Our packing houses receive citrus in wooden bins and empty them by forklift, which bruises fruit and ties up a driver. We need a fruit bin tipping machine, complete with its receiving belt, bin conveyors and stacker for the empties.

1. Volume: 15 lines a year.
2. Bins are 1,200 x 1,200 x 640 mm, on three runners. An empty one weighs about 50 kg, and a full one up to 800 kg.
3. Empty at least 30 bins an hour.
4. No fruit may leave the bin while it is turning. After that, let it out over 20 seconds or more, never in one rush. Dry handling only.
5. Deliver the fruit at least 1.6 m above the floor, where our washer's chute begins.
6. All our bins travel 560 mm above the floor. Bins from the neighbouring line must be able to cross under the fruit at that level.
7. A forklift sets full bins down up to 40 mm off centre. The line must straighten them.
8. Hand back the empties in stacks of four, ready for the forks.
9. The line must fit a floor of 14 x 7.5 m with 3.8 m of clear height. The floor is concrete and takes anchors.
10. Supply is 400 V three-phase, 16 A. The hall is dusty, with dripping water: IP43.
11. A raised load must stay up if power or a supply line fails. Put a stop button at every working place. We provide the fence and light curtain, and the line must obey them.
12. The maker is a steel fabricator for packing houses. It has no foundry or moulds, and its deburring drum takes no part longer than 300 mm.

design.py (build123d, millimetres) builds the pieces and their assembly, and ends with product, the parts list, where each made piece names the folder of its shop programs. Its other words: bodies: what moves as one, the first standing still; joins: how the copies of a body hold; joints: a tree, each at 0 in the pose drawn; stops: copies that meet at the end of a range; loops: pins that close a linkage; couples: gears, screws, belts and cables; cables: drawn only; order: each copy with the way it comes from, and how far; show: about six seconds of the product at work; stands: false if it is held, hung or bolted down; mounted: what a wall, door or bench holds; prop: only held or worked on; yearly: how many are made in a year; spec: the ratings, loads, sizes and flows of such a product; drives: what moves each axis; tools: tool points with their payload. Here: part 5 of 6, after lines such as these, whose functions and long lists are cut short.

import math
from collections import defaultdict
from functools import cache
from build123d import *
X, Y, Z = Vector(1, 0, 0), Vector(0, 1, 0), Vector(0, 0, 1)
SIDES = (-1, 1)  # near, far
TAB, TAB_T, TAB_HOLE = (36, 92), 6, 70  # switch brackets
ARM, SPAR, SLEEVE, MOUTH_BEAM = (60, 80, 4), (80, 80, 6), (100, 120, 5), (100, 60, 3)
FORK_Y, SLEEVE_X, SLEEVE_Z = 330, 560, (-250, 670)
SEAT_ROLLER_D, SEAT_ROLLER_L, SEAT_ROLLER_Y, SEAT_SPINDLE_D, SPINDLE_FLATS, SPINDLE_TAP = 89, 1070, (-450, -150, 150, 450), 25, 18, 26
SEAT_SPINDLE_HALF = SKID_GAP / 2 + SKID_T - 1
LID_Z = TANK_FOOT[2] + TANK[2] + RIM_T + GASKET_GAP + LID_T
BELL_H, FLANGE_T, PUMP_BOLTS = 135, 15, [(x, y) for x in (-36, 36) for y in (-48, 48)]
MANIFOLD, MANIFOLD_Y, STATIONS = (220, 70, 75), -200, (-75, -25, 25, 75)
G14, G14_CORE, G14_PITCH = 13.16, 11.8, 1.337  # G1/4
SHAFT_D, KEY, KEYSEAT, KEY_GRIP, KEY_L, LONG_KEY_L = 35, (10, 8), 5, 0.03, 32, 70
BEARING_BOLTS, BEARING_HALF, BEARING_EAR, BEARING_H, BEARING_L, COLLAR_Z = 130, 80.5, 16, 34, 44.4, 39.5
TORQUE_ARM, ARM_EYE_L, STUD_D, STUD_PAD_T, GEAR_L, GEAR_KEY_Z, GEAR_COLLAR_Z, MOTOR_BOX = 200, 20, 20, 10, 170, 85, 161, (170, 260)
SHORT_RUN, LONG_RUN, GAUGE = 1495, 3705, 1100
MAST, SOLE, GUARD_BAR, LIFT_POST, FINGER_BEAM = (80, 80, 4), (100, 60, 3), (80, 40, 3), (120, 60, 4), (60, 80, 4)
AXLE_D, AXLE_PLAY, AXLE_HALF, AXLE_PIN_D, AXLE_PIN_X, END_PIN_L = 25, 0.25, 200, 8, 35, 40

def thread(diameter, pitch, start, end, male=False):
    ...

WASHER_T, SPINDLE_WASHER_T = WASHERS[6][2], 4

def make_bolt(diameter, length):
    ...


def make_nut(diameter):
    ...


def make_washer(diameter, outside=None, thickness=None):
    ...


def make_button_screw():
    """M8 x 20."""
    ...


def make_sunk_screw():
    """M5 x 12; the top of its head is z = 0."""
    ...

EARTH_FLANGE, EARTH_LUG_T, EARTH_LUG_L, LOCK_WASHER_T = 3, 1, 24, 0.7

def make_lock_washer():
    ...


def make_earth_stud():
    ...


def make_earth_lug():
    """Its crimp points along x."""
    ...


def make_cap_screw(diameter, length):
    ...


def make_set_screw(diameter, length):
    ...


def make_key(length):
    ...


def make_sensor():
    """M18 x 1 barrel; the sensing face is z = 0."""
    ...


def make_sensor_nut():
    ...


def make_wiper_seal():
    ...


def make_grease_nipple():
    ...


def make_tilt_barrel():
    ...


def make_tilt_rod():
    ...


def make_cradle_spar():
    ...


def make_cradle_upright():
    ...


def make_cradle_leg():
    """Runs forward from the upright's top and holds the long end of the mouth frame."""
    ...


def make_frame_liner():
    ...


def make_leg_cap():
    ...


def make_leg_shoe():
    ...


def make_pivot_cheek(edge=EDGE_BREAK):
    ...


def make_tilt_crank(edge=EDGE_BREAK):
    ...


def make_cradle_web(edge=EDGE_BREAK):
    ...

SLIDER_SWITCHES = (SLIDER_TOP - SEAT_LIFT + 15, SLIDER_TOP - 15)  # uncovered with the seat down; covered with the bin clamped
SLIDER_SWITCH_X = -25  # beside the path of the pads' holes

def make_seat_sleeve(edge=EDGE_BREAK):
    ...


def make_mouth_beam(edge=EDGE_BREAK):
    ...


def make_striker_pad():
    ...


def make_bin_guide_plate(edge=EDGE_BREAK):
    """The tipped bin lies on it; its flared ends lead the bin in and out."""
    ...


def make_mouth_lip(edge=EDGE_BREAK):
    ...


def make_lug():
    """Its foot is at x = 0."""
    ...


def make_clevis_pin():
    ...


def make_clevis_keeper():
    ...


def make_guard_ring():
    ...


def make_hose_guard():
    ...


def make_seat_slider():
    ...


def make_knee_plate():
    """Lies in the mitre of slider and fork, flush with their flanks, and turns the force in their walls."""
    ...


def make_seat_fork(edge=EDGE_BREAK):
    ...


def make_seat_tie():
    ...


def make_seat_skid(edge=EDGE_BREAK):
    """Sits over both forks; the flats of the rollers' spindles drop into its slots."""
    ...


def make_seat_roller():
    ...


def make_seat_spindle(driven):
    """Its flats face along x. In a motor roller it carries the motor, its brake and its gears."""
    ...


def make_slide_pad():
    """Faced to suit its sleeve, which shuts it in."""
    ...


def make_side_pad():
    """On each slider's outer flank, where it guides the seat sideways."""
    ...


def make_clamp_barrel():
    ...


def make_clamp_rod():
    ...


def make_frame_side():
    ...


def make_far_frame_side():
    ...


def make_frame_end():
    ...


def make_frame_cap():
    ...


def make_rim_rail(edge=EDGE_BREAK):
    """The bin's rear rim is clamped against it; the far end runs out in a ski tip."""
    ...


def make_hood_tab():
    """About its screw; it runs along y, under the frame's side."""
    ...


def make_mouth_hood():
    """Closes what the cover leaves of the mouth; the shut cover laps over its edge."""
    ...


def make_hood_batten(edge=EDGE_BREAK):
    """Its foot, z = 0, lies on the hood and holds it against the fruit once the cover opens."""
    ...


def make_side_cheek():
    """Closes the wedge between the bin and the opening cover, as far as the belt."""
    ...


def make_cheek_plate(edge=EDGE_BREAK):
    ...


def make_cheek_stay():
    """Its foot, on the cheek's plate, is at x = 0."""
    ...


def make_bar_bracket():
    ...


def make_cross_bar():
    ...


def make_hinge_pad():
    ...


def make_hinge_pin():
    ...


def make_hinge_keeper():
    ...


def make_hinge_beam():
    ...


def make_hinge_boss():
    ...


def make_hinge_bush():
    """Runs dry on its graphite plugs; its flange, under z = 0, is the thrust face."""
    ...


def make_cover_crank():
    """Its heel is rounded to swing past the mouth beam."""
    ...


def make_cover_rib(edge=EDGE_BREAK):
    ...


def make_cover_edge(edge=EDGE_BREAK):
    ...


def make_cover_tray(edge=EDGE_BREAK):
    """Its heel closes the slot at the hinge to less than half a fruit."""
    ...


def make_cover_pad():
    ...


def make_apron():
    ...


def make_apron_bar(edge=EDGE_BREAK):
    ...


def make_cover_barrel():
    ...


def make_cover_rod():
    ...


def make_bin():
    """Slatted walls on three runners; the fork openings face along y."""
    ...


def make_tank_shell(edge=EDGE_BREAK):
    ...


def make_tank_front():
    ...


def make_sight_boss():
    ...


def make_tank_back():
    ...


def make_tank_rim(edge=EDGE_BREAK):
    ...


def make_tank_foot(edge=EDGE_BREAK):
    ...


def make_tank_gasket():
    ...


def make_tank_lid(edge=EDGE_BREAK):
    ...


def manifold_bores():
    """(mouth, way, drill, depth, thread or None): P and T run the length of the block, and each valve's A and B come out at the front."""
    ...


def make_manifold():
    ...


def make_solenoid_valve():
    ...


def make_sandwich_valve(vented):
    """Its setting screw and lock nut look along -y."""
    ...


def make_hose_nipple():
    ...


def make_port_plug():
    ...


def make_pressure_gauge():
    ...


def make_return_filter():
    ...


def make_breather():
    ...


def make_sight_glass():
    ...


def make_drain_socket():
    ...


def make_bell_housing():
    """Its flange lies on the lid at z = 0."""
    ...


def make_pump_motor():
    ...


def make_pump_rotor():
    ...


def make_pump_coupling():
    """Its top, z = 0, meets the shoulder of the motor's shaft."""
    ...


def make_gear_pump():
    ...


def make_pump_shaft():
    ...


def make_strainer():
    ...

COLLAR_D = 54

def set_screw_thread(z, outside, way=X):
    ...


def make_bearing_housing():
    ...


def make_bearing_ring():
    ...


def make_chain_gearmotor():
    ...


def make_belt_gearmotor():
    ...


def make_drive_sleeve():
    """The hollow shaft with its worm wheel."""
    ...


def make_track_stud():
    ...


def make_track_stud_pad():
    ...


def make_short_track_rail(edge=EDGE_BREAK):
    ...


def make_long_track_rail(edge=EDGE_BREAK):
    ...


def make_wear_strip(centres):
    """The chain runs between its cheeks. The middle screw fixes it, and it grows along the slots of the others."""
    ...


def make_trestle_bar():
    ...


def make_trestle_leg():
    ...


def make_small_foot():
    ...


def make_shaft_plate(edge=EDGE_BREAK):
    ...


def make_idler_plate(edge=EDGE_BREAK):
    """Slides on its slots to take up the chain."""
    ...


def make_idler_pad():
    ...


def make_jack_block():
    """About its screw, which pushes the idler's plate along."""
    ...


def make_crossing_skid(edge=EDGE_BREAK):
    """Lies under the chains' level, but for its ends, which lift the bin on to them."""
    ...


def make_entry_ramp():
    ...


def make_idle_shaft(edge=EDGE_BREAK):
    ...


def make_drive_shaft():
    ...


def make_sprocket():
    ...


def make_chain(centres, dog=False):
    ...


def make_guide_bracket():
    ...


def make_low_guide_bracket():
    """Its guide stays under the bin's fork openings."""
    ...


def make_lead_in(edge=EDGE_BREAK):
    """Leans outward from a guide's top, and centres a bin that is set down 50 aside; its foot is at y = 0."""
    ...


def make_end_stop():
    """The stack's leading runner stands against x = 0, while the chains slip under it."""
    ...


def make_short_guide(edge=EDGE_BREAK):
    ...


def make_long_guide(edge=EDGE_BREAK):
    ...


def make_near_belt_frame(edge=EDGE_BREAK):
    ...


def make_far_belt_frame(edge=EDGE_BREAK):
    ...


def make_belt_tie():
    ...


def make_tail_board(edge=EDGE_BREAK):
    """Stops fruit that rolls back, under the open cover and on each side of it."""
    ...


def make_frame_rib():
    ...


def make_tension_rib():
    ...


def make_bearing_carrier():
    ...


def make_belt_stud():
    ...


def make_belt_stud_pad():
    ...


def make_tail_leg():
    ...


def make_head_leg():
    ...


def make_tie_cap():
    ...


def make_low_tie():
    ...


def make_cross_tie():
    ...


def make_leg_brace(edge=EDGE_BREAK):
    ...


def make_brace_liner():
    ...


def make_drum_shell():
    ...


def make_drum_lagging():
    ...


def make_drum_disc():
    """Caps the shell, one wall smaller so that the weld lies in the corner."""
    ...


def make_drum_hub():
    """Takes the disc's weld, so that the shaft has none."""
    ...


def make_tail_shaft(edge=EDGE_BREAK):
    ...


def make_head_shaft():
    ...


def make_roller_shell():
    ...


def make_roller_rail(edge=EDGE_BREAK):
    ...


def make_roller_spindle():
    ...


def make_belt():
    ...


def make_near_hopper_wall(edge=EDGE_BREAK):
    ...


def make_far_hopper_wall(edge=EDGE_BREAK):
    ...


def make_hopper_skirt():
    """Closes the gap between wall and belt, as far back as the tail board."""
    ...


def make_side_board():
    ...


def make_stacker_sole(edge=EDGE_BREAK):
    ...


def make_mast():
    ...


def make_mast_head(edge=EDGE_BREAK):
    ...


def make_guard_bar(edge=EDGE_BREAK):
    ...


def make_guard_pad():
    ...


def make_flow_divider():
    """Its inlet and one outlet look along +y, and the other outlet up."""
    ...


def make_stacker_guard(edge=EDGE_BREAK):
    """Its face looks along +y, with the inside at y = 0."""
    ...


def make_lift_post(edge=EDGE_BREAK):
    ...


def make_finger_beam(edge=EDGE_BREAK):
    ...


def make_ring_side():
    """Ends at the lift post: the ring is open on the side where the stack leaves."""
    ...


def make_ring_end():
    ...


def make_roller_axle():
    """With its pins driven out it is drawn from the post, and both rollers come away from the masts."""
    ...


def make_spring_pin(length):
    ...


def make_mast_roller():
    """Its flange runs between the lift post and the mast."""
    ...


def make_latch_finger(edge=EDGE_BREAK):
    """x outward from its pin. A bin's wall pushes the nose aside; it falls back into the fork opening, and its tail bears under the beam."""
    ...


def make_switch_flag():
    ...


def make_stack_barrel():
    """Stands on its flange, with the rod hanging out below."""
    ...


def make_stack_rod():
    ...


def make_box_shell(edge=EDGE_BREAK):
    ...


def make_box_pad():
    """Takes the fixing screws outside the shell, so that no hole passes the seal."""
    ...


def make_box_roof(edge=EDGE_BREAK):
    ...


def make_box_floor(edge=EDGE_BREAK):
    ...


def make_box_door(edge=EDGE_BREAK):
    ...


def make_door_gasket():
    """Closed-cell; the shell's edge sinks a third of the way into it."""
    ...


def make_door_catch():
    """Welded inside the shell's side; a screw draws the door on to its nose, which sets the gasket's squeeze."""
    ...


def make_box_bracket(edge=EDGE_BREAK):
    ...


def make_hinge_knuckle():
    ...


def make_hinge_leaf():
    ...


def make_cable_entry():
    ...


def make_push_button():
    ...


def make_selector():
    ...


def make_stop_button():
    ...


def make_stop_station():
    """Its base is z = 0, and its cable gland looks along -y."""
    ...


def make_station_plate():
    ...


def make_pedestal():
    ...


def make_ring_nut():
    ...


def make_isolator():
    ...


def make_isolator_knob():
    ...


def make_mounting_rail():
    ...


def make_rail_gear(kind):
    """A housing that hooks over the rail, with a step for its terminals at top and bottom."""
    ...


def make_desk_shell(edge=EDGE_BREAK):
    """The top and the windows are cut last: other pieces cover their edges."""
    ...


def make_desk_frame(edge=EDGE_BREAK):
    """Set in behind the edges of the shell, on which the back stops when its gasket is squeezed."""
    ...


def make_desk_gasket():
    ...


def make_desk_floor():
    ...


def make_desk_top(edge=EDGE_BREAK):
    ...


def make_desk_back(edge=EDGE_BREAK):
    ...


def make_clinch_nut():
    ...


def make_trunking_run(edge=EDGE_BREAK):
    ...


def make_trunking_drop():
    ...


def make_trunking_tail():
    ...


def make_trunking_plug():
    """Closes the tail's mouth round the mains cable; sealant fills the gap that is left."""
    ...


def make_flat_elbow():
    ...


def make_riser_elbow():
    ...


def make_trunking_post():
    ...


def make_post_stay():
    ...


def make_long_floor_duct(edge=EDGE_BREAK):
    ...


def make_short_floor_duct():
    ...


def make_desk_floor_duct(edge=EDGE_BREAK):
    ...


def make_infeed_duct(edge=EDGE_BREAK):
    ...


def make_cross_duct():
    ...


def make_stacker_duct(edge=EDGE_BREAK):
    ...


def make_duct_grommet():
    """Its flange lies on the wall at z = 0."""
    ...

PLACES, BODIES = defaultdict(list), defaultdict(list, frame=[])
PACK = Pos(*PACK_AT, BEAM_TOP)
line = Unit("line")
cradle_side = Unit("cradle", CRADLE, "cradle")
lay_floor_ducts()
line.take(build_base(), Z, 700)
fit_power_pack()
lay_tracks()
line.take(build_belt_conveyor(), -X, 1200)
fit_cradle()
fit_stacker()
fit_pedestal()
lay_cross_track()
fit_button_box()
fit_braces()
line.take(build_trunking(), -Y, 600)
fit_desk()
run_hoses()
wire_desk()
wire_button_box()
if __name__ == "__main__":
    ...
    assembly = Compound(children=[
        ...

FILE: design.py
        *[place * make_cradle_spar() for place in PLACES["Cradle spar"]],  # Cradle spar
        *[place * make_cradle_upright() for place in PLACES["Cradle upright"]],  # Cradle upright
        *[place * make_cradle_leg() for place in PLACES["Cradle leg"]],  # Cradle leg
        *[place * make_frame_liner() for place in PLACES["Frame liner"]],  # Frame liner
        *[place * make_leg_cap() for place in PLACES["Leg cap"]],  # Leg cap
        *[place * make_leg_shoe() for place in PLACES["Leg shoe"]],  # Leg shoe
        *[place * make_pivot_cheek() for place in PLACES["Pivot cheek"]],  # Pivot cheek
        *[place * make_tilt_crank() for place in PLACES["Tilt crank"]],  # Tilt crank
        *[place * make_cradle_web() for place in PLACES["Cradle web"]],  # Cradle web
        *[place * make_seat_sleeve() for place in PLACES["Seat sleeve"]],  # Seat sleeve
        *[place * make_mouth_beam() for place in PLACES["Mouth beam"]],  # Mouth beam
        *[place * make_striker_pad() for place in PLACES["Striker pad"]],  # Striker pad
        *[place * make_bin_guide_plate() for place in PLACES["Bin guide plate"]],  # Bin guide plate
        *[place * make_mouth_lip() for place in PLACES["Mouth lip"]],  # Mouth lip
        *[place * make_lug() for place in PLACES["Lug"]],  # Lug
        *[place * make_lug() for place in PLACES["Cream lug"]],  # Cream lug
        *[place * make_clevis_pin() for place in PLACES["Clevis pin"]],  # Clevis pin
        *[place * make_clevis_keeper() for place in PLACES["Clevis keeper"]],  # Clevis keeper
        *[place * make_guard_ring() for place in PLACES["Guard ring"]],  # Guard ring
        *[place * make_seat_slider() for place in PLACES["Seat slider"]],  # Seat slider
        *[place * make_knee_plate() for place in PLACES["Knee plate"]],  # Knee plate
        *[place * make_seat_fork() for place in PLACES["Seat fork"]],  # Seat fork
        *[place * make_seat_tie() for place in PLACES["Seat tie"]],  # Seat tie
        *[place * make_seat_skid() for place in PLACES["Seat skid"]],  # Seat skid
        *[place * make_slide_pad() for place in PLACES["Slide pad"]],  # Slide pad
        *[place * make_side_pad() for place in PLACES["Side pad"]],  # Side pad
        *[place * make_frame_side() for place in PLACES["Frame side"]],  # Frame side
        *[place * make_far_frame_side() for place in PLACES["Far frame side"]],  # Far frame side
        *[place * make_frame_end() for place in PLACES["Frame end"]],  # Frame end
        *[place * make_frame_cap() for place in PLACES["Frame cap"]],  # Frame cap
        *[place * make_rim_rail() for place in PLACES["Rim rail"]],  # Rim rail
        *[place * make_hood_tab() for place in PLACES["Hood tab"]],  # Hood tab
        *[place * make_mouth_hood() for place in PLACES["Mouth hood"]],  # Mouth hood
        *[place * make_hood_batten() for place in PLACES["Hood batten"]],  # Hood batten
        *[place * make_side_cheek() for place in PLACES["Side cheek"]],  # Side cheek
        *[place * make_cheek_plate() for place in PLACES["Cheek plate"]],  # Cheek plate
        *[place * make_cheek_stay() for place in PLACES["Cheek stay"]],  # Cheek stay
        *[place * make_bar_bracket() for place in PLACES["Bar bracket"]],  # Bar bracket
        *[place * make_cross_bar() for place in PLACES["Cross bar"]],  # Cross bar
        *[place * make_hinge_pad() for place in PLACES["Hinge pad"]],  # Hinge pad
        *[place * make_hinge_pin() for place in PLACES["Hinge pin"]],  # Hinge pin
        *[place * make_hinge_keeper() for place in PLACES["Hinge keeper"]],  # Hinge keeper
        *[place * make_hinge_beam() for place in PLACES["Hinge beam"]],  # Hinge beam
        *[place * make_hinge_boss() for place in PLACES["Hinge boss"]],  # Hinge boss
        *[place * make_cover_crank() for place in PLACES["Cover crank"]],  # Cover crank
        *[place * make_cover_rib() for place in PLACES["Cover rib"]],  # Cover rib
        *[place * make_cover_edge() for place in PLACES["Cover edge"]],  # Cover edge
        *[place * make_cover_tray() for place in PLACES["Cover tray"]],  # Cover tray
        *[place * make_cover_pad() for place in PLACES["Cover pad"]],  # Cover pad
        *[place * make_apron() for place in PLACES["Apron"]],  # Apron
        *[place * make_apron_bar() for place in PLACES["Apron bar"]],  # Apron bar
        *[place * make_tank_shell() for place in PLACES["Tank shell"]],  # Tank shell
        *[place * make_tank_front() for place in PLACES["Tank front"]],  # Tank front
        *[place * make_sight_boss() for place in PLACES["Sight boss"]],  # Sight boss
        *[place * make_tank_back() for place in PLACES["Tank back"]],  # Tank back
        *[place * make_tank_rim() for place in PLACES["Tank rim"]],  # Tank rim
        *[place * make_tank_foot() for place in PLACES["Tank foot"]],  # Tank foot
        *[place * make_tank_gasket() for place in PLACES["Tank gasket"]],  # Tank gasket
        *[place * make_tank_lid() for place in PLACES["Tank lid"]],  # Tank lid
        *[place * make_manifold() for place in PLACES["Manifold"]],  # Manifold
        *[place * make_track_stud() for place in PLACES["Track stud"]],  # Track stud
        *[place * make_track_stud_pad() for place in PLACES["Track stud pad"]],  # Track stud pad
        *[place * make_short_track_rail() for place in PLACES["Short track rail"]],  # Short track rail
        *[place * make_long_track_rail() for place in PLACES["Long track rail"]],  # Long track rail
        *[place * make_trestle_bar() for place in PLACES["Trestle bar"]],  # Trestle bar
        *[place * make_trestle_leg() for place in PLACES["Trestle leg"]],  # Trestle leg
        *[place * make_small_foot() for place in PLACES["Small foot"]],  # Small foot
        *[place * make_small_foot() for place in PLACES["Dark foot"]],  # Dark foot
        *[place * make_small_foot() for place in PLACES["Green foot"]],  # Green foot
        *[place * make_shaft_plate() for place in PLACES["Shaft plate"]],  # Shaft plate
        *[place * make_idler_plate() for place in PLACES["Idler plate"]],  # Idler plate
        *[place * make_idler_pad() for place in PLACES["Idler pad"]],  # Idler pad
        *[place * make_jack_block() for place in PLACES["Jack block"]],  # Jack block
        *[place * make_crossing_skid() for place in PLACES["Crossing skid"]],  # Crossing skid
        *[place * make_entry_ramp() for place in PLACES["Entry ramp"]],  # Entry ramp
        *[place * make_idle_shaft() for place in PLACES["Idle shaft"]],  # Idle shaft
        *[place * make_drive_shaft() for place in PLACES["Drive shaft"]],  # Drive shaft
        *[place * make_guide_bracket() for place in PLACES["Guide bracket"]],  # Guide bracket
        *[place * make_low_guide_bracket() for place in PLACES["Low guide bracket"]],  # Low guide bracket
        *[place * make_short_guide() for place in PLACES["Short guide"]],  # Short guide
        *[place * make_long_guide() for place in PLACES["Long guide"]],  # Long guide
        *[place * make_lead_in() for place in PLACES["Lead-in"]],  # Lead-in
        *[place * make_end_stop() for place in PLACES["End stop"]],  # End stop
        *[place * make_near_belt_frame() for place in PLACES["Near belt frame"]],  # Near belt frame
        *[place * make_far_belt_frame() for place in PLACES["Far belt frame"]],  # Far belt frame
        *[place * make_belt_tie() for place in PLACES["Belt tie"]],  # Belt tie
        *[place * make_tail_board() for place in PLACES["Tail board"]],  # Tail board
        *[place * make_frame_rib() for place in PLACES["Frame rib"]],  # Frame rib
        *[place * make_tension_rib() for place in PLACES["Tension rib"]],  # Tension rib
        *[place * make_bearing_carrier() for place in PLACES["Bearing carrier"]],  # Bearing carrier
        *[place * make_belt_stud() for place in PLACES["Belt stud"]],  # Belt stud
        *[place * make_belt_stud_pad() for place in PLACES["Belt stud pad"]],  # Belt stud pad
        *[place * make_tail_leg() for place in PLACES["Tail leg"]],  # Tail leg
        *[place * make_head_leg() for place in PLACES["Head leg"]],  # Head leg
        *[place * make_tie_cap() for place in PLACES["Tie cap"]],  # Tie cap
        *[place * make_tie_cap() for place in PLACES["Ring cap"]],  # Ring cap
        *[place * make_low_tie() for place in PLACES["Low tie"]],  # Low tie
        *[place * make_cross_tie() for place in PLACES["Cross tie"]],  # Cross tie
        *[place * make_leg_brace() for place in PLACES["Leg brace"]],  # Leg brace
        *[place * make_brace_liner() for place in PLACES["Brace liner"]],  # Brace liner
        *[place * make_drum_shell() for place in PLACES["Drum shell"]],  # Drum shell
        *[place * make_drum_disc() for place in PLACES["Drum disc"]],  # Drum disc
        *[place * make_tail_shaft() for place in PLACES["Tail shaft"]],  # Tail shaft
        *[place * make_head_shaft() for place in PLACES["Head shaft"]],  # Head shaft
        *[place * make_roller_rail() for place in PLACES["Roller rail"]],  # Roller rail
        *[place * make_near_hopper_wall() for place in PLACES["Near hopper wall"]],  # Near hopper wall
        *[place * make_far_hopper_wall() for place in PLACES["Far hopper wall"]],  # Far hopper wall
        *[place * make_hopper_skirt() for place in PLACES["Hopper skirt"]],  # Hopper skirt
        *[place * make_side_board() for place in PLACES["Side board"]],  # Side board
        *[place * make_stacker_sole() for place in PLACES["Stacker sole"]],  # Stacker sole
        *[place * make_mast() for place in PLACES["Mast"]],  # Mast
        *[place * make_mast_head() for place in PLACES["Mast head"]],  # Mast head
        *[place * make_guard_bar() for place in PLACES["Guard bar"]],  # Guard bar
        *[place * make_guard_pad() for place in PLACES["Guard pad"]],  # Guard pad
        *[place * make_stacker_guard() for place in PLACES["Stacker guard"]],  # Stacker guard
        *[place * make_lift_post() for place in PLACES["Lift post"]],  # Lift post
        *[place * make_finger_beam() for place in PLACES["Finger beam"]],  # Finger beam
        *[place * make_ring_side() for place in PLACES["Ring side"]],  # Ring side
        *[place * make_ring_end() for place in PLACES["Ring end"]],  # Ring end
        *[place * make_roller_axle() for place in PLACES["Roller axle"]],  # Roller axle
        *[place * make_mast_roller() for place in PLACES["Mast roller"]],  # Mast roller
        *[place * make_latch_finger() for place in PLACES["Latch finger"]],  # Latch finger
        *[place * make_switch_flag() for place in PLACES["Switch flag"]],  # Switch flag
        *[place * make_box_shell() for place in PLACES["Box shell"]],  # Box shell
        *[place * make_box_pad() for place in PLACES["Box pad"]],  # Box pad
        *[place * make_box_roof() for place in PLACES["Box roof"]],  # Box roof
        *[place * make_box_floor() for place in PLACES["Box floor"]],  # Box floor
        *[place * make_box_door() for place in PLACES["Box door"]],  # Box door
        *[place * make_door_gasket() for place in PLACES["Door gasket"]],  # Door gasket
        *[place * make_door_catch() for place in PLACES["Door catch"]],  # Door catch
        *[place * make_box_bracket() for place in PLACES["Box bracket"]],  # Box bracket
        *[place * make_pedestal() for place in PLACES["Pedestal"]],  # Pedestal
        *[place * make_station_plate() for place in PLACES["Station plate"]],  # Station plate
        *[place * make_station_plate() for place in PLACES["Pedestal plate"]],  # Pedestal plate
        *[place * make_desk_shell() for place in PLACES["Desk shell"]],  # Desk shell
        *[place * make_desk_frame() for place in PLACES["Desk frame"]],  # Desk frame
        *[place * make_desk_gasket() for place in PLACES["Desk gasket"]],  # Desk gasket
        *[place * make_desk_floor() for place in PLACES["Desk floor"]],  # Desk floor
        *[place * make_desk_top() for place in PLACES["Desk top"]],  # Desk top
        *[place * make_desk_back() for place in PLACES["Desk back"]],  # Desk back
        *[place * make_trunking_run() for place in PLACES["Trunking run"]],  # Trunking run
        *[place * make_trunking_drop() for place in PLACES["Trunking drop"]],  # Trunking drop
        *[place * make_trunking_tail() for place in PLACES["Trunking tail"]],  # Trunking tail
        *[place * make_trunking_post() for place in PLACES["Trunking post"]],  # Trunking post
        *[place * make_post_stay() for place in PLACES["Post stay"]],  # Post stay
        *[place * make_long_floor_duct() for place in PLACES["Long floor duct"]],  # Long floor duct
        *[place * make_short_floor_duct() for place in PLACES["Short floor duct"]],  # Short floor duct
        *[place * make_desk_floor_duct() for place in PLACES["Desk floor duct"]],  # Desk floor duct
        *[place * make_infeed_duct() for place in PLACES["Infeed duct"]],  # Infeed duct
        *[place * make_cross_duct() for place in PLACES["Cross duct"]],  # Cross duct
        *[place * make_stacker_duct() for place in PLACES["Stacker duct"]],  # Stacker duct
        *[place * make_bolt(4, 16) for place in PLACES["Bolt M4x16"]],  # Bolt M4x16
        *[place * make_bolt(6, 12) for place in PLACES["Bolt M6x12"]],  # Bolt M6x12
        *[place * make_bolt(6, 16) for place in PLACES["Bolt M6x16"]],  # Bolt M6x16
        *[place * make_bolt(6, 20) for place in PLACES["Bolt M6x20"]],  # Bolt M6x20
        *[place * make_bolt(6, 25) for place in PLACES["Bolt M6x25"]],  # Bolt M6x25
        *[place * make_bolt(8, 16) for place in PLACES["Bolt M8x16"]],  # Bolt M8x16
        *[place * make_bolt(8, 20) for place in PLACES["Bolt M8x20"]],  # Bolt M8x20
        *[place * make_bolt(8, 25) for place in PLACES["Bolt M8x25"]],  # Bolt M8x25
        *[place * make_bolt(10, 20) for place in PLACES["Bolt M10x20"]],  # Bolt M10x20
        *[place * make_bolt(10, 25) for place in PLACES["Bolt M10x25"]],  # Bolt M10x25
        *[place * make_bolt(10, 80) for place in PLACES["Bolt M10x80"]],  # Bolt M10x80
        *[place * make_bolt(10, 100) for place in PLACES["Bolt M10x100"]],  # Bolt M10x100
        *[place * make_bolt(12, 30) for place in PLACES["Bolt M12x30"]],  # Bolt M12x30
        *[place * make_bolt(12, 45) for place in PLACES["Bolt M12x45"]],  # Bolt M12x45
        *[place * make_bolt(12, 100) for place in PLACES["Bolt M12x100"]],  # Bolt M12x100
        *[place * make_bolt(12, 120) for place in PLACES["Bolt M12x120"]],  # Bolt M12x120
        *[place * make_bolt(14, 30) for place in PLACES["Bolt M14x30"]],  # Bolt M14x30
        *[place * make_bolt(16, 50) for place in PLACES["Bolt M16x50"]],  # Bolt M16x50
        *[place * make_bolt(16, 140) for place in PLACES["Bolt M16x140"]],  # Bolt M16x140
        *[place * make_bolt(16, 150) for place in PLACES["Bolt M16x150"]],  # Bolt M16x150
        *[place * make_nut(4) for place in PLACES["Nut M4"]],  # Nut M4
        *[place * make_washer(6, 18) for place in PLACES["Large washer"]],  # Large washer
        *[place * make_washer(10, 28, SPINDLE_WASHER_T) for place in PLACES["Spindle washer"]],  # Spindle washer
        *[place * make_washer(6) for place in PLACES["Sealing washer"]],  # Sealing washer
        *[place * make_washer(8) for place in PLACES["Washer M8"]],  # Washer M8
        *[place * make_washer(10) for place in PLACES["Washer M10"]],  # Washer M10
        *[place * make_washer(12) for place in PLACES["Washer M12"]],  # Washer M12
        *[place * make_washer(24) for place in PLACES["Washer M24"]],  # Washer M24
        *[place * make_spring_pin(LIFT_POST[1]) for place in PLACES["Axle pin"]],  # Axle pin
        *[place * make_spring_pin(END_PIN_L) for place in PLACES["End pin"]],  # End pin
        *[place * make_earth_stud() for place in PLACES["Earth stud"]],  # Earth stud
        *[place * make_lock_washer() for place in PLACES["Lock washer"]],  # Lock washer
        *[place * make_earth_lug() for place in PLACES["Earth lug"]],  # Earth lug
        *[place * make_nut(6) for place in PLACES["Nut M6"]],  # Nut M6
        *[place * make_nut(8) for place in PLACES["Nut M8"]],  # Nut M8
        *[place * make_nut(10) for place in PLACES["Nut M10"]],  # Nut M10
        *[place * make_nut(12) for place in PLACES["Nut M12"]],  # Nut M12
        *[place * make_nut(16) for place in PLACES["Nut M16"]],  # Nut M16
        *[place * make_cap_screw(5, 70) for place in PLACES["Cap screw M5x70"]],  # Cap screw M5x70
        *[place * make_button_screw() for place in PLACES["Button screw M8x20"]],  # Button screw M8x20
        *[place * make_sunk_screw() for place in PLACES["Sunk screw M5x12"]],  # Sunk screw M5x12
        *[place * make_set_screw(8, 10) for place in PLACES["Set screw M8x10"]],  # Set screw M8x10
        *[place * make_key(KEY_L) for place in PLACES["Key"]],  # Key
        *[place * make_key(LONG_KEY_L) for place in PLACES["Long key"]],  # Long key
        *[place * make_sensor() for place in PLACES["Proximity switch"]],  # Proximity switch
        *[place * make_sensor() for place in PLACES["Flush switch"]],  # Flush switch
        *[place * make_sensor() for place in PLACES["Photocell"]],  # Photocell

        *[place * make_sensor_nut() for place in PLACES["Sensor nut"]],  # Sensor nut
        *[place * make_wiper_seal() for place in PLACES["Wiper seal"]],  # Wiper seal
        *[place * make_hinge_bush() for place in PLACES["Hinge bush"]],  # Hinge bush
        *[place * make_grease_nipple() for place in PLACES["Grease nipple"]],  # Grease nipple
        *[place * make_tilt_barrel() for place in PLACES["Tilt barrel"]],  # Tilt barrel
        *[place * make_tilt_rod() for place in PLACES["Tilt rod"]],  # Tilt rod
        *[place * make_hose_guard() for place in PLACES["Hose guard"]],  # Hose guard
        *[place * make_clamp_barrel() for place in PLACES["Clamp barrel"]],  # Clamp barrel
        *[place * make_clamp_rod() for place in PLACES["Clamp rod"]],  # Clamp rod
        *[place * make_seat_roller() for place in PLACES["Seat roller"]],  # Seat roller
        *[place * make_seat_spindle(False) for place in PLACES["Seat spindle"]],  # Seat spindle
        *[place * make_seat_roller() for place in PLACES["Motor roller"]],  # Motor roller
        *[place * make_seat_spindle(True) for place in PLACES["Motor spindle"]],  # Motor spindle
        *[place * make_cover_barrel() for place in PLACES["Cover barrel"]],  # Cover barrel
        *[place * make_cover_rod() for place in PLACES["Cover rod"]],  # Cover rod
        *[place * make_bin() for place in PLACES["Bin"]],  # Bin
        *[place * make_solenoid_valve() for place in PLACES["Solenoid valve"]],  # Solenoid valve
        *[place * make_sandwich_valve(True) for place in PLACES["Relief valve"]],  # Relief valve
        *[place * make_sandwich_valve(False) for place in PLACES["Reducing valve"]],  # Reducing valve
        *[place * make_hose_nipple() for place in PLACES["Hose nipple"]],  # Hose nipple
        *[place * make_port_plug() for place in PLACES["Port plug"]],  # Port plug
        *[place * make_pressure_gauge() for place in PLACES["Pressure gauge"]],  # Pressure gauge
        *[place * make_return_filter() for place in PLACES["Return filter"]],  # Return filter
        *[place * make_breather() for place in PLACES["Breather"]],  # Breather
        *[place * make_sight_glass() for place in PLACES["Sight glass"]],  # Sight glass
        *[place * make_drain_socket() for place in PLACES["Drain socket"]],  # Drain socket
        *[place * make_bell_housing() for place in PLACES["Bell housing"]],  # Bell housing
        *[place * make_pump_motor() for place in PLACES["Pump motor"]],  # Pump motor
        *[place * make_pump_rotor() for place in PLACES["Pump rotor"]],  # Pump rotor
        *[place * make_pump_coupling() for place in PLACES["Pump coupling"]],  # Pump coupling
        *[place * make_gear_pump() for place in PLACES["Gear pump"]],  # Gear pump
        *[place * make_pump_shaft() for place in PLACES["Pump shaft"]],  # Pump shaft
        *[place * make_strainer() for place in PLACES["Strainer"]],  # Strainer
        *[place * make_bearing_housing() for place in PLACES["Bearing housing"]],  # Bearing housing
        *[place * make_bearing_ring() for place in PLACES["Bearing ring"]],  # Bearing ring
        *[place * make_chain_gearmotor() for place in PLACES["Chain gearmotor"]],  # Chain gearmotor
        *[place * make_belt_gearmotor() for place in PLACES["Belt gearmotor"]],  # Belt gearmotor
        *[place * make_drive_sleeve() for place in PLACES["Chain drive sleeve"]],  # Chain drive sleeve
        *[place * make_drive_sleeve() for place in PLACES["Belt drive sleeve"]],  # Belt drive sleeve
        *[place * make_sprocket() for place in PLACES["Sprocket"]],  # Sprocket
        *[place * make_chain(SHORT_RUN) for place in PLACES["Short chain"]],  # Short chain
        *[place * make_chain(LONG_RUN) for place in PLACES["Long chain"]],  # Long chain
        *[place * make_chain(SHORT_RUN, True) for place in PLACES["Short dog chain"]],  # Short dog chain
        *[place * make_chain(LONG_RUN, True) for place in PLACES["Long dog chain"]],  # Long dog chain
        *[place * make_wear_strip(SHORT_RUN) for place in PLACES["Short wear strip"]],  # Short wear strip
        *[place * make_wear_strip(LONG_RUN) for place in PLACES["Long wear strip"]],  # Long wear strip
        *[place * make_roller_shell() for place in PLACES["Roller shell"]],  # Roller shell
        *[place * make_roller_spindle() for place in PLACES["Roller spindle"]],  # Roller spindle
        *[place * make_drum_hub() for place in PLACES["Drum hub"]],  # Drum hub
        *[place * make_drum_lagging() for place in PLACES["Drum lagging"]],  # Drum lagging
        *[place * make_belt() for place in PLACES["Belt"]],  # Belt
        *[place * make_stack_barrel() for place in PLACES["Stack barrel"]],  # Stack barrel
        *[place * make_stack_rod() for place in PLACES["Stack rod"]],  # Stack rod
        *[place * make_flow_divider() for place in PLACES["Flow divider"]],  # Flow divider
        *[place * make_hinge_knuckle() for place in PLACES["Hinge knuckle"]],  # Hinge knuckle
        *[place * make_hinge_leaf() for place in PLACES["Hinge leaf"]],  # Hinge leaf
        *[place * make_cable_entry() for place in PLACES["Cable entry"]],  # Cable entry
        *[place * make_push_button() for place in PLACES["Black button"]],  # Black button
        *[place * make_push_button() for place in PLACES["Pilot button"]],  # Pilot button
        *[place * make_selector() for place in PLACES["Selector"]],  # Selector
        *[place * make_selector() for place in PLACES["Key switch"]],  # Key switch
        *[place * make_stop_button() for place in PLACES["Stop button"]],  # Stop button
        *[place * make_stop_station() for place in PLACES["Stop station"]],  # Stop station
        *[place * make_ring_nut() for place in PLACES["Ring nut"]],  # Ring nut
        *[place * make_isolator() for place in PLACES["Isolator"]],  # Isolator
        *[place * make_isolator_knob() for place in PLACES["Isolator knob"]],  # Isolator knob
        *[place * make_mounting_rail() for place in PLACES["Mounting rail"]],  # Mounting rail
        *[place * make_rail_gear("Main breaker") for place in PLACES["Main breaker"]],  # Main breaker
        *[place * make_rail_gear("Power supply") for place in PLACES["Power supply"]],  # Power supply
        *[place * make_rail_gear("Safety relay") for place in PLACES["Safety relay"]],  # Safety relay
        *[place * make_rail_gear("Controller") for place in PLACES["Controller"]],  # Controller
        *[place * make_rail_gear("Inverter") for place in PLACES["Inverter"]],  # Inverter
        *[place * make_rail_gear("Motor starter") for place in PLACES["Motor starter"]],  # Motor starter
        *[place * make_rail_gear("Pump starter") for place in PLACES["Pump starter"]],  # Pump starter
        *[place * make_rail_gear("Roller starter") for place in PLACES["Roller starter"]],  # Roller starter
        *[place * make_rail_gear("Terminal strip") for place in PLACES["Terminal strip"]],  # Terminal strip
        *[place * make_clinch_nut() for place in PLACES["Clinch nut"]],  # Clinch nut
        *[place * make_flat_elbow() for place in PLACES["Flat elbow"]],  # Flat elbow
        *[place * make_riser_elbow() for place in PLACES["Riser elbow"]],  # Riser elbow
        *[place * make_duct_grommet() for place in PLACES["Duct grommet"]],  # Duct grommet
        *[place * make_trunking_plug() for place in PLACES["Trunking plug"]],  # Trunking plug
    ])

DC01, S235, S355, C45, ALLOY, BRONZE = "steel DC01", "mild steel S235", "structural steel S355", "steel C45", "alloy steel 42CrMo4", "phosphor bronze"
RED, ORANGE_RED, CREAM, GREEN = "#b8140e paint", "#c42c10 paint", "#dedbc8 paint", "#5f9173 paint"
GREY, SLATE, SILVER, BLUE_GREY = "#b2b6b2 paint", "#3c4656 paint", "#bdbcc2 paint", "#66758c paint"
TILT_CYLINDER = {"bought": "hydraulic cylinder 63/40 x 590 at 880 centres, 160 bar, cushioned, with bronze-bushed eyes and double counterbalance valve", "material": S355}
CLAMP_CYLINDER = {"bought": "hydraulic cylinder 40/22 x 250, 160 bar, with self-lubricating eyes and pilot check valves", "material": S355}
COVER_CYLINDER = {"bought": "hydraulic cylinder 40/22 x 259 at 799 centres, 160 bar, with self-lubricating eyes, throttle and double counterbalance valve set to 130 bar", "material": S355}
STACK_CYLINDER = {"bought": "flange-mounted hydraulic cylinder 40/22 x 1000, 160 bar, with counterbalance valve", "material": S355}
FLANGE_BEARING = {"bought": "flange ball bearing unit UCFL 207, sealed"}
CHAIN_GEARMOTOR = {"bought": "worm geared motor size 90, 400 V 1.1 kW 60:1 with brake, hollow shaft 35 and torque arm"}
BELT_GEARMOTOR = {"bought": "worm geared motor size 90, 400 V 0.75 kW 70:1, hollow shaft 35 and torque arm"}
BELT_ROLLER = {"bought": "conveyor roller 60 x 1800 on ball bearings, spindle tapped M10", "material": S235}
SEAT_ROLLER = {"bought": "pallet roller 89 x 1070 on ball bearings, 6 kN, spindle with flats, tapped M10", "material": S235}
MOTOR_ROLLER = {"bought": "pallet motor roller 89 x 1070, 6 kN, 400 V 0.12 kW 0.14 m/s with brake, spindle with flats, tapped M10", "material": S235}
SPINDLE_THREADS = [thread(10, 1.5, (0, 0, side * SEAT_SPINDLE_HALF), (0, 0, side * (SEAT_SPINDLE_HALF - SPINDLE_TAP))) for side in SIDES]
WEAR_STRIP = {"material": "HDPE", "finish": "black plastic"}
PUMP_MOTOR = {"bought": "three-phase motor 400 V 2.2 kW 1430 rpm IEC 100 B5"}
GEAR_PUMP = {"bought": "hydraulic gear pump 6.3 cm3, 200 bar"}
DOOR_HINGE = {"bought": "weld-on cabinet hinge 60 mm", "material": S235, "finish": "black paint"}
G14_FITTING = {"material": S235, "finish": "zinc steel", "threads": [thread(G14, G14_PITCH, (0, 0, 0), (0, 0, -9), True)]}
OPERATOR = {"material": "PA6", "threads": [thread(22, 1.5, (0, 0, 0), (0, 0, -16), True)]}
RAIL_GEAR = {"material": "PA6", "finish": "light grey plastic"}
TAB_THREAD = [thread(18, 1, (TAB_HOLE, 0, TAB_T / 2), (TAB_HOLE, 0, -TAB_T / 2))]
manifold = line.within(PACK * Pos(0, MANIFOLD_Y, LID_Z))

product = {
    "name": "In-line hydraulic fruit bin tipper",
    "yearly": 15,
    "pieces": {
        "Cross beam": {"folder": "cross_beam", "material": S355, "finish": CREAM},
        "Base rail": {"folder": "base_rail", "material": S355, "finish": CREAM},
        "Beam cap": {"folder": "beam_cap", "material": S235, "finish": CREAM},
        "Side beam": {"folder": "side_beam", "material": S355, "finish": CREAM},
        "Side beam cap": {"folder": "side_beam_cap", "material": S235, "finish": CREAM},
        "Pivot post": {"folder": "pivot_post", "material": S355, "finish": CREAM},
        "Post plate": {"folder": "post_plate", "material": S355, "finish": CREAM},
        "Saddle plate": {"folder": "saddle_plate", "material": S355, "finish": CREAM},
        "Short leg": {"folder": "short_leg", "material": S355, "finish": CREAM},
        "Tall leg": {"folder": "tall_leg", "material": S355, "finish": CREAM},
        "Foot plate": {"folder": "foot_plate", "material": S235, "finish": CREAM},
        "Outrigger": {"folder": "outrigger", "material": S355, "finish": CREAM},
        "Rear beam": {"folder": "rear_beam", "material": S355, "finish": CREAM},
        "Tank bearer": {"folder": "tank_bearer", "material": S355, "finish": CREAM},
        "Bearer liner": {"folder": "bearer_liner", "material": S235, "finish": CREAM},
        "Tie liner": {"folder": "bearer_liner", "material": S235, "finish": SLATE},
        "Anchor lug": {"folder": "anchor_lug", "material": S355, "finish": CREAM},
        "Stop post": {"folder": "stop_post", "material": S355, "finish": SLATE},
        "Eye bracket": {"folder": "eye_bracket", "material": S235, "finish": CREAM, "threads": [thread(18, 1, (0, 0, TAB_T / 2), (0, 0, -TAB_T / 2))]},
        "Switch tab": {"folder": "switch_tab", "material": S235, "finish": CREAM, "threads": TAB_THREAD},
        "Red switch tab": {"folder": "switch_tab", "material": S235, "finish": RED, "threads": TAB_THREAD},
        "Pivot boss": {"folder": "pivot_boss", "material": S355, "finish": RED},
        "Pivot bush": {"folder": "pivot_bush", "material": BRONZE, "finish": "bronze"},
        "Thrust washer": {"folder": "thrust_washer", "material": BRONZE, "finish": "bronze"},
        "Pivot pin": {"folder": "pivot_pin", "material": ALLOY, "finish": "blackened steel"},
        "Pivot keeper": {"folder": "pivot_keeper", "material": S235, "finish": CREAM},
        "Tilt pin": {"folder": "tilt_pin", "material": ALLOY, "finish": "blackened steel"},
        "Tilt keeper": {"folder": "tilt_keeper", "material": S235, "finish": "zinc steel"},
        "Cradle spar": {"folder": "cradle_spar", "material": S355, "finish": RED},
        "Cradle upright": {"folder": "cradle_upright", "material": S355, "finish": RED},
        "Cradle leg": {"folder": "cradle_leg", "material": S355, "finish": RED},
        "Frame liner": {"folder": "frame_liner", "material": S235, "finish": RED},
        "Leg cap": {"folder": "leg_cap", "material": S235, "finish": RED},
        "Leg shoe": {"folder": "leg_shoe", "material": S355, "finish": RED},
        "Pivot cheek": {"folder": "pivot_cheek", "material": S355, "finish": RED},
        "Tilt crank": {"folder": "tilt_crank", "material": S355, "finish": RED},
        "Cradle web": {"folder": "cradle_web", "material": S355, "finish": RED},
        "Seat sleeve": {"folder": "seat_sleeve", "material": S355, "finish": RED, "threads": [thread(18, 1, (z - SLEEVE_Z[0], SLEEVE[0] / 2, SLIDER_SWITCH_X), (z - SLEEVE_Z[0], SLEEVE[0] / 2 - SLEEVE[2], SLIDER_SWITCH_X)) for z in SLIDER_SWITCHES]},
        "Mouth beam": {"folder": "mouth_beam", "material": S355, "finish": RED},
        "Striker pad": {"folder": "striker_pad", "material": S355, "finish": RED},
        "Bin guide plate": {"folder": "bin_guide_plate", "material": S235, "finish": RED},
        "Mouth lip": {"folder": "mouth_lip", "material": S235, "finish": RED},
        "Lug": {"folder": "lug", "material": S355, "finish": RED},
        "Cream lug": {"folder": "lug", "material": S355, "finish": CREAM},
        "Clevis pin": {"folder": "clevis_pin", "material": ALLOY, "finish": "blackened steel"},
        "Clevis keeper": {"folder": "clevis_keeper", "material": S235, "finish": "zinc steel"},
        "Guard ring": {"folder": "guard_ring", "material": S235, "finish": RED},
        "Seat slider": {"folder": "seat_slider", "material": S355, "finish": RED},
        "Seat fork": {"folder": "seat_fork", "material": S355, "finish": RED},
        "Seat tie": {"folder": "seat_tie", "material": S355, "finish": RED},
        "Seat skid": {"folder": "seat_skid", "material": S355, "finish": RED},
        "Slide pad": {"folder": "slide_pad", "material": "PA6", "finish": "white plastic"},
        "Side pad": {"folder": "side_pad", "material": "PA6", "finish": "white plastic"},
        "Frame side": {"folder": "frame_side", "material": S355, "finish": RED},
        "Far frame side": {"folder": "far_frame_side", "material": S355, "finish": RED},
        "Frame end": {"folder": "frame_end", "material": S355, "finish": RED},
        "Frame cap": {"folder": "frame_cap", "material": S235, "finish": RED},
        "Rim rail": {"folder": "rim_rail", "material": S355, "finish": RED},
        "Hood tab": {"folder": "hood_tab", "material": S235, "finish": RED},
        "Mouth hood": {"folder": "mouth_hood", "material": "copolyester", "finish": "clear"},
        "Side cheek": {"folder": "side_cheek", "material": "copolyester", "finish": "clear"},
        "Cheek plate": {"folder": "cheek_plate", "material": S235, "finish": RED},
        "Cheek stay": {"folder": "cheek_stay", "material": S235, "finish": RED},
        "Bar bracket": {"folder": "bar_bracket", "material": S355, "finish": RED},
        "Cross bar": {"folder": "cross_bar", "material": S355, "finish": CREAM},
        "Hinge pad": {"folder": "hinge_pad", "material": S355, "finish": RED},
        "Hinge pin": {"folder": "hinge_pin", "material": ALLOY, "finish": "blackened steel"},
        "Hinge keeper": {"folder": "hinge_keeper", "material": S235, "finish": RED},
        "Hinge beam": {"folder": "hinge_beam", "material": S355, "finish": RED},
        "Hinge boss": {"folder": "hinge_boss", "material": S355, "finish": RED},
        "Cover crank": {"folder": "cover_crank", "material": S355, "finish": RED},
        "Cover rib": {"folder": "cover_rib", "material": S355, "finish": RED},
        "Cover edge": {"folder": "cover_edge", "material": S235, "finish": RED},
        "Cover tray": {"folder": "cover_tray", "material": S235, "finish": RED},
        "Cover pad": {"folder": "cover_pad", "material": "foam", "finish": "#6d6f78 rubber"},
        "Apron": {"folder": "apron", "material": "rubber EPDM", "finish": "#55575e rubber"},
        "Apron bar": {"folder": "apron_bar", "material": S235, "finish": "zinc steel"},
        "Tank shell": {"folder": "tank_shell", "material": S235, "finish": RED},
        "Tank front": {"folder": "tank_front", "material": S235, "finish": RED},
        "Sight boss": {"folder": "sight_boss", "material": S235, "finish": RED},
        "Tank back": {"folder": "tank_back", "material": S235, "finish": RED},
        "Tank rim": {"folder": "tank_rim", "material": S235, "finish": RED},
        "Tank foot": {"folder": "tank_foot", "material": S235, "finish": RED},
        "Tank gasket": {"folder": "tank_gasket", "material": "rubber NBR", "finish": "black rubber"},
        "Tank lid": {"folder": "tank_lid", "material": S235, "finish": RED},
        "Manifold": {"folder": "manifold", "material": "aluminium 6061-T6", "finish": "aluminium", "threads": [thread(*tap[:2], at, at + way * tap[2]) for at, way, _, _, tap in manifold_bores() if tap]},
        "Track stud": {"folder": "track_stud", "material": S355, "finish": CREAM},
        "Track stud pad": {"folder": "track_stud_pad", "material": S235, "finish": CREAM},
        "Short track rail": {"folder": "short_track_rail", "material": S235, "finish": CREAM},
        "Long track rail": {"folder": "long_track_rail", "material": S235, "finish": CREAM},
        "Trestle bar": {"folder": "trestle_bar", "material": S235, "finish": CREAM},
        "Trestle leg": {"folder": "trestle_leg", "material": S235, "finish": CREAM},
        "Small foot": {"folder": "small_foot", "material": S235, "finish": CREAM},
        "Dark foot": {"folder": "small_foot", "material": S235, "finish": SLATE},
        "Green foot": {"folder": "small_foot", "material": S235, "finish": GREEN},
        "Shaft plate": {"folder": "shaft_plate", "material": S235, "finish": CREAM},
        "Idler plate": {"folder": "idler_plate", "material": S235, "finish": CREAM},
        "Idler pad": {"folder": "idler_pad", "material": S235, "finish": CREAM},
        "Jack block": {"folder": "jack_block", "material": S235, "finish": CREAM},
        "Crossing skid": {"folder": "crossing_skid", "material": S235, "finish": CREAM},
        "Entry ramp": {"folder": "entry_ramp", "material": S235, "finish": CREAM},
        "Idle shaft": {"folder": "idle_shaft", "material": C45, "finish": "steel"},
        "Drive shaft": {"folder": "drive_shaft", "material": C45, "finish": "steel"},
        "Guide bracket": {"folder": "guide_bracket", "material": S235, "finish": RED},
        "Low guide bracket": {"folder": "low_guide_bracket", "material": S235, "finish": RED},
        "Short guide": {"folder": "short_guide", "material": S235, "finish": RED},
        "Long guide": {"folder": "long_guide", "material": S235, "finish": RED},
        "Lead-in": {"folder": "lead_in", "material": S235, "finish": RED},
        "End stop": {"folder": "end_stop", "material": S235, "finish": RED},
        "Near belt frame": {"folder": "near_belt_frame", "material": S235, "finish": GREEN},
        "Far belt frame": {"folder": "far_belt_frame", "material": S235, "finish": GREEN},
        "Belt tie": {"folder": "belt_tie", "material": S235, "finish": GREEN},
        "Tail board": {"folder": "tail_board", "material": S235, "finish": SLATE},
        "Frame rib": {"folder": "frame_rib", "material": S235, "finish": GREEN},
        "Tension rib": {"folder": "tension_rib", "material": S235, "finish": GREEN},
        "Bearing carrier": {"folder": "bearing_carrier", "material": S235, "finish": GREEN},
        "Belt stud": {"folder": "belt_stud", "material": S355, "finish": GREEN},
        "Belt stud pad": {"folder": "belt_stud_pad", "material": S235, "finish": GREEN},
        "Tail leg": {"folder": "tail_leg", "material": S235, "finish": SLATE},
        "Head leg": {"folder": "head_leg", "material": S235, "finish": SLATE},
        "Tie cap": {"folder": "tie_cap", "material": S235, "finish": SLATE},
        "Ring cap": {"folder": "tie_cap", "material": S235, "finish": CREAM},
        "Low tie": {"folder": "low_tie", "material": S235, "finish": SLATE},
        "Cross tie": {"folder": "cross_tie", "material": S235, "finish": SLATE},
        "Leg brace": {"folder": "leg_brace", "material": S235, "finish": "black paint"},
        "Brace liner": {"folder": "brace_liner", "material": S235, "finish": "black paint"},
        "Drum shell": {"folder": "drum_shell", "material": S235, "finish": "black paint"},
        "Drum disc": {"folder": "drum_disc", "material": S235, "finish": "black paint"},
        "Tail shaft": {"folder": "tail_shaft", "material": C45, "finish": "steel"},
        "Head shaft": {"folder": "head_shaft", "material": C45, "finish": "steel"},
        "Roller rail": {"folder": "roller_rail", "material": S235, "finish": GREEN},
        "Near hopper wall": {"folder": "near_hopper_wall", "material": S235, "finish": ORANGE_RED},
        "Far hopper wall": {"folder": "far_hopper_wall", "material": S235, "finish": ORANGE_RED},
        "Hopper skirt": {"folder": "hopper_skirt", "material": "rubber EPDM", "finish": "#55575e rubber"},
        "Side board": {"folder": "side_board", "material": "PP", "finish": "#e3d9c2 plastic"},
        "Stacker sole": {"folder": "stacker_sole", "material": S235, "finish": CREAM},
        "Mast": {"folder": "mast", "material": S355, "finish": CREAM},
        "Mast head": {"folder": "mast_head", "material": S355, "finish": CREAM},
        "Guard bar": {"folder": "guard_bar", "material": S235, "finish": CREAM},
        "Guard pad": {"folder": "guard_pad", "material": S235, "finish": CREAM},
        "Stacker guard": {"folder": "stacker_guard", "material": "steel DC01", "finish": RED},
        "Lift post": {"folder": "lift_post", "material": S355, "finish": CREAM},
        "Finger beam": {"folder": "finger_beam", "material": S355, "finish": CREAM},
        "Ring side": {"folder": "ring_side", "material": S235, "finish": CREAM},
        "Ring end": {"folder": "ring_end", "material": S235, "finish": CREAM},
        "Roller axle": {"folder": "roller_axle", "material": S355, "finish": "steel"},
        "Mast roller": {"folder": "mast_roller", "material": "PA6", "finish": "white plastic"},
        "Latch finger": {"folder": "latch_finger", "material": S355, "finish": RED},
        "Switch flag": {"folder": "switch_flag", "material": S235, "finish": CREAM},
        "Box shell": {"folder": "box_shell", "material": DC01, "finish": GREY},
        "Box pad": {"folder": "box_pad", "material": S235, "finish": GREY},
        "Box roof": {"folder": "box_roof", "material": DC01, "finish": GREY},
        "Box floor": {"folder": "box_floor", "material": DC01, "finish": GREY},
        "Box door": {"folder": "box_door", "material": DC01, "finish": "#d5d6cd paint"},
        "Door gasket": {"folder": "door_gasket", "material": "foam", "finish": "black rubber"},
        "Door catch": {"folder": "door_catch", "material": S235, "finish": GREY},
        "Box bracket": {"folder": "box_bracket", "material": S235, "finish": SLATE},
        "Pedestal": {"folder": "pedestal", "material": S235, "finish": CREAM},
        "Station plate": {"folder": "station_plate", "material": S235, "finish": SLATE},
        "Pedestal plate": {"folder": "station_plate", "material": S235, "finish": CREAM},
        "Desk shell": {"folder": "desk_shell", "material": DC01, "finish": GREY},
        "Desk frame": {"folder": "desk_frame", "material": DC01, "finish": GREY},
        "Desk gasket": {"folder": "desk_gasket", "material": "foam", "finish": "black rubber"},
        "Desk floor": {"folder": "desk_floor", "material": DC01, "finish": GREY},
        "Desk top": {"folder": "desk_top", "material": DC01, "finish": "#d3d6c8 paint"},
        "Desk back": {"folder": "desk_back", "material": DC01, "finish": GREY},
        "Trunking run": {"folder": "trunking_run", "material": S235, "finish": SILVER},
        "Trunking drop": {"folder": "trunking_drop", "material": S235, "finish": SILVER},
        "Trunking tail": {"folder": "trunking_tail", "material": S235, "finish": SILVER},
        "Trunking post": {"folder": "trunking_post", "material": S235, "finish": GREEN},
        "Post stay": {"folder": "post_stay", "material": S235, "finish": SLATE},
        "Long floor duct": {"folder": "long_floor_duct", "material": S235, "finish": BLUE_GREY},
        "Short floor duct": {"folder": "short_floor_duct", "material": S235, "finish": BLUE_GREY},
        "Desk floor duct": {"folder": "desk_floor_duct", "material": S235, "finish": BLUE_GREY},
        "Infeed duct": {"folder": "infeed_duct", "material": S235, "finish": BLUE_GREY},
        "Cross duct": {"folder": "cross_duct", "material": S235, "finish": BLUE_GREY},
        "Stacker duct": {"folder": "stacker_duct", "material": S235, "finish": BLUE_GREY},
        "Post stub": {"folder": "post_stub", "material": S355, "finish": CREAM},
        "Post cap": {"folder": "post_cap", "material": S235, "finish": CREAM},
        "Knee plate": {"folder": "knee_plate", "material": S355, "finish": RED},
        "Hood batten": {"folder": "hood_batten", "material": S235, "finish": CREAM},
        "Bolt M4x16": {"bought": "ISO4017 M4x16"},
        "Bolt M6x12": {"bought": "ISO4017 M6x12"},
        "Bolt M6x16": {"bought": "ISO4017 M6x16"},
        "Bolt M6x20": {"bought": "ISO4017 M6x20"},
        "Bolt M6x25": {"bought": "ISO4017 M6x25"},
        "Bolt M8x16": {"bought": "ISO4017 M8x16"},
        "Bolt M8x20": {"bought": "ISO4017 M8x20"},
        "Bolt M8x25": {"bought": "ISO4017 M8x25"},
        "Bolt M10x20": {"bought": "ISO4017 M10x20"},
        "Bolt M10x25": {"bought": "ISO4017 M10x25"},
        "Bolt M10x80": {"bought": "ISO4017 M10x80"},
        "Bolt M10x100": {"bought": "ISO4017 M10x100"},
        "Bolt M12x30": {"bought": "ISO4017 M12x30"},
        "Bolt M12x45": {"bought": "ISO4017 M12x45"},
        "Bolt M12x100": {"bought": "ISO4017 M12x100"},
        "Bolt M12x120": {"bought": "ISO4017 M12x120"},
        "Bolt M14x30": {"bought": "ISO4017 M14x30"},
        "Bolt M16x50": {"bought": "ISO4017 M16x50"},
        "Bolt M16x140": {"bought": "ISO4017 M16x140"},
        "Bolt M16x150": {"bought": "ISO4017 M16x150"},
        "Nut M4": {"bought": "ISO4032 M4"},
        "Large washer": {"bought": "large washer ISO 7093 6", "material": S235, "finish": "zinc steel"},
        "Spindle washer": {"bought": "hardened clamping washer DIN 6340 10.5", "material": "spring steel", "finish": "zinc steel"},
        "Sealing washer": {"bought": "NYLON M6"},
        "Washer M8": {"bought": "ISO7089 M8"},
        "Washer M10": {"bought": "ISO7089 M10"},
        "Washer M12": {"bought": "ISO7089 M12"},
        "Washer M24": {"bought": "ISO7089 M24"},
        "Axle pin": {"bought": "spring pin ISO 8752 8 x 60", "material": "spring steel", "finish": "blackened steel"},
        "End pin": {"bought": "spring pin ISO 8752 8 x 40", "material": "spring steel", "finish": "blackened steel"},
        "Earth stud": {"bought": "flanged weld stud M6 x 10, copper plated, kept free of paint", "material": S235, "finish": "copper", "threads": [thread(6, 1, (0, 0, EARTH_FLANGE + 10), (0, 0, EARTH_FLANGE), True)]},
        "Lock washer": {"bought": "toothed lock washer DIN 6798 A 6.4", "material": "spring steel", "finish": "zinc steel"},
        "Earth lug": {"bought": "ring terminal M6 for a 4 mm2 earth wire", "material": "copper", "finish": "nickel"},
        "Nut M6": {"bought": "ISO4032 M6"},
        "Nut M8": {"bought": "ISO4032 M8"},
        "Nut M10": {"bought": "ISO4032 M10"},
        "Nut M12": {"bought": "ISO4032 M12"},
        "Nut M16": {"bought": "ISO4032 M16"},
        "Cap screw M5x70": {"bought": "ISO4762 M5x70"},
        "Button screw M8x20": {"bought": "ISO7380 M8x20"},
        "Sunk screw M5x12": {"bought": "ISO10642 M5x12"},
        "Set screw M8x10": {"bought": "ISO4026 M8x10"},
        "Key": {"bought": "parallel key DIN 6885 A 10x8x32", "material": C45, "finish": "steel"},
        "Long key": {"bought": "parallel key DIN 6885 A 10x8x70", "material": C45, "finish": "steel"},
        "Proximity switch": {"bought": "inductive proximity switch M18 24 V PNP, 12 mm range, M12 plug", "finish": "nickel", "grams": 60, "threads": [thread(18, 1, (0, 0, 60), (0, 0, 4), True)]},
        "Flush switch": {"bought": "inductive proximity switch M18 24 V PNP, flush mounting, 8 mm range, M12 plug", "finish": "nickel", "grams": 60, "threads": [thread(18, 1, (0, 0, 60), (0, 0, 4), True)]},
        "Photocell": {"bought": "diffuse photoelectric sensor M18 24 V PNP, M12 plug", "finish": "nickel", "grams": 50, "threads": [thread(18, 1, (0, 0, 60), (0, 0, 4), True)]},
        "Sensor nut": {"bought": "lock nut M18 x 1", "material": "brass C360", "finish": "nickel", "threads": [thread(18, 1, (0, 0, 0), (0, 0, 4))]},
        "Wiper seal": {"bought": "wiper seal 50 x 60 x 7 NBR", "material": "rubber NBR", "finish": "black rubber"},
        "Hinge bush": {"bought": "self-lubricating flanged bush 25 x 32 x 44, bronze with graphite plugs", "material": BRONZE, "finish": "bronze"},
        "Grease nipple": {"bought": "grease nipple DIN 71412 A M8 x 1", "material": S235, "finish": "zinc steel", "threads": [thread(8, 1, (0, 0, 0), (0, 0, -5.5), True)]},
        "Tilt barrel": {**TILT_CYLINDER, "finish": RED, "grams": 14500},
        "Tilt rod": {**TILT_CYLINDER, "finish": "chrome", "grams": 8600},
        "Hose guard": {"bought": "ribbed flexible hose conduit 90 mm", "material": "rubber NBR", "finish": "black rubber", "grams": 700},
        "Clamp barrel": {**CLAMP_CYLINDER, "finish": RED, "grams": 3400},
        "Clamp rod": {**CLAMP_CYLINDER, "finish": "chrome", "grams": 1400},
        "Seat roller": {**SEAT_ROLLER, "finish": "zinc steel", "grams": 7500},
        "Seat spindle": {**SEAT_ROLLER, "finish": "zinc steel", "grams": 4300, "threads": SPINDLE_THREADS},
        "Motor roller": {**MOTOR_ROLLER, "finish": "zinc steel", "grams": 7500},
        "Motor spindle": {**MOTOR_ROLLER, "finish": "zinc steel", "grams": 8500, "threads": SPINDLE_THREADS},
        "Cover barrel": {**COVER_CYLINDER, "finish": RED, "grams": 5000},
        "Cover rod": {**COVER_CYLINDER, "finish": "chrome", "grams": 1400},
        "Bin": {"bought": "wooden fruit bin 1200 x 1200 x 640", "material": "pine", "finish": "#e2d3ac paint", "grams": 48000, "prop": True},
        "Solenoid valve": {"bought": "4/3 solenoid valve ISO 4401-03, A and B open to tank at rest, 24 V 30 W coils, manual override", "finish": "#2b3340 paint", "grams": 1900},
        "Relief valve": {"bought": "sandwich relief valve ISO 4401-03, P to T, set to 160 bar, vented by a normally open 24 V 20 W coil", "finish": "zinc steel", "grams": 1800},
        "Reducing valve": {"bought": "sandwich pressure reducing valve ISO 4401-03, in P, 30 to 140 bar", "finish": "zinc steel", "grams": 1200},
        "Hose nipple": {"bought": "hydraulic adapter G1/4 with bonded seal", **G14_FITTING},
        "Port plug": {"bought": "screw plug DIN 908 G1/4 with seal", **G14_FITTING},
        "Pressure gauge": {"bought": "pressure gauge 250 bar, 50 mm, back entry G1/4", **G14_FITTING},
        "Return filter": {"bought": "tank-top return filter 25 micron", "finish": "aluminium", "grams": 700},
        "Breather": {"bought": "filler breather cap M20 x 1.5", "material": "PA6", "finish": "black plastic", "threads": [thread(20, 1.5, (0, 0, 0), (0, 0, -10), True)]},
        "Sight glass": {"bought": "oil level sight glass M20 x 1.5 with seal", "material": "PC", "finish": "black plastic", "threads": [thread(20, 1.5, (0, 0, 0), (0, 0, -10), True)]},
        "Drain socket": {"bought": "weld-in drain socket G3/8 with plug", "material": S235, "finish": RED},
        "Bell housing": {"bought": "bell housing IEC 100 to group 1 pump", "material": "aluminium A356", "finish": "aluminium", "threads": [thread(6, 1, (*at, -BELL_H), (*at, 15 - BELL_H)) for at in PUMP_BOLTS]},
        "Pump motor": {**PUMP_MOTOR, "finish": RED, "grams": 15000},
        "Pump rotor": {**PUMP_MOTOR, "finish": "steel", "grams": 7000},
        "Pump coupling": {"bought": "jaw coupling 28 / 14 with keyways", "material": "aluminium A356", "finish": "aluminium"},
        "Gear pump": {**GEAR_PUMP, "finish": "aluminium", "grams": 1400, "threads": [thread(20, 1.5, (0, 0, -85), (0, 0, -70))]},
        "Pump shaft": {**GEAR_PUMP, "finish": "steel", "grams": 300},
        "Strainer": {"bought": "suction strainer 125 micron, M20 x 1.5", "finish": "stainless steel", "grams": 200, "threads": [thread(20, 1.5, (0, 0, 0), (0, 0, -12), True)]},
        "Bearing housing": {**FLANGE_BEARING, "finish": "#2c3a34 paint", "grams": 900},
        "Bearing ring": {**FLANGE_BEARING, "finish": "steel", "grams": 300, "threads": set_screw_thread(COLLAR_Z, COLLAR_D)},
        "Chain gearmotor": {**CHAIN_GEARMOTOR, "finish": RED, "grams": 26500},
        "Belt gearmotor": {**BELT_GEARMOTOR, "finish": GREEN, "grams": 19500},
        "Chain drive sleeve": {**CHAIN_GEARMOTOR, "finish": "steel", "grams": 3500, "threads": set_screw_thread(GEAR_COLLAR_Z, COLLAR_D, Y)},
        "Belt drive sleeve": {**BELT_GEARMOTOR, "finish": "steel", "grams": 3500, "threads": set_screw_thread(GEAR_COLLAR_Z, COLLAR_D, Y)},
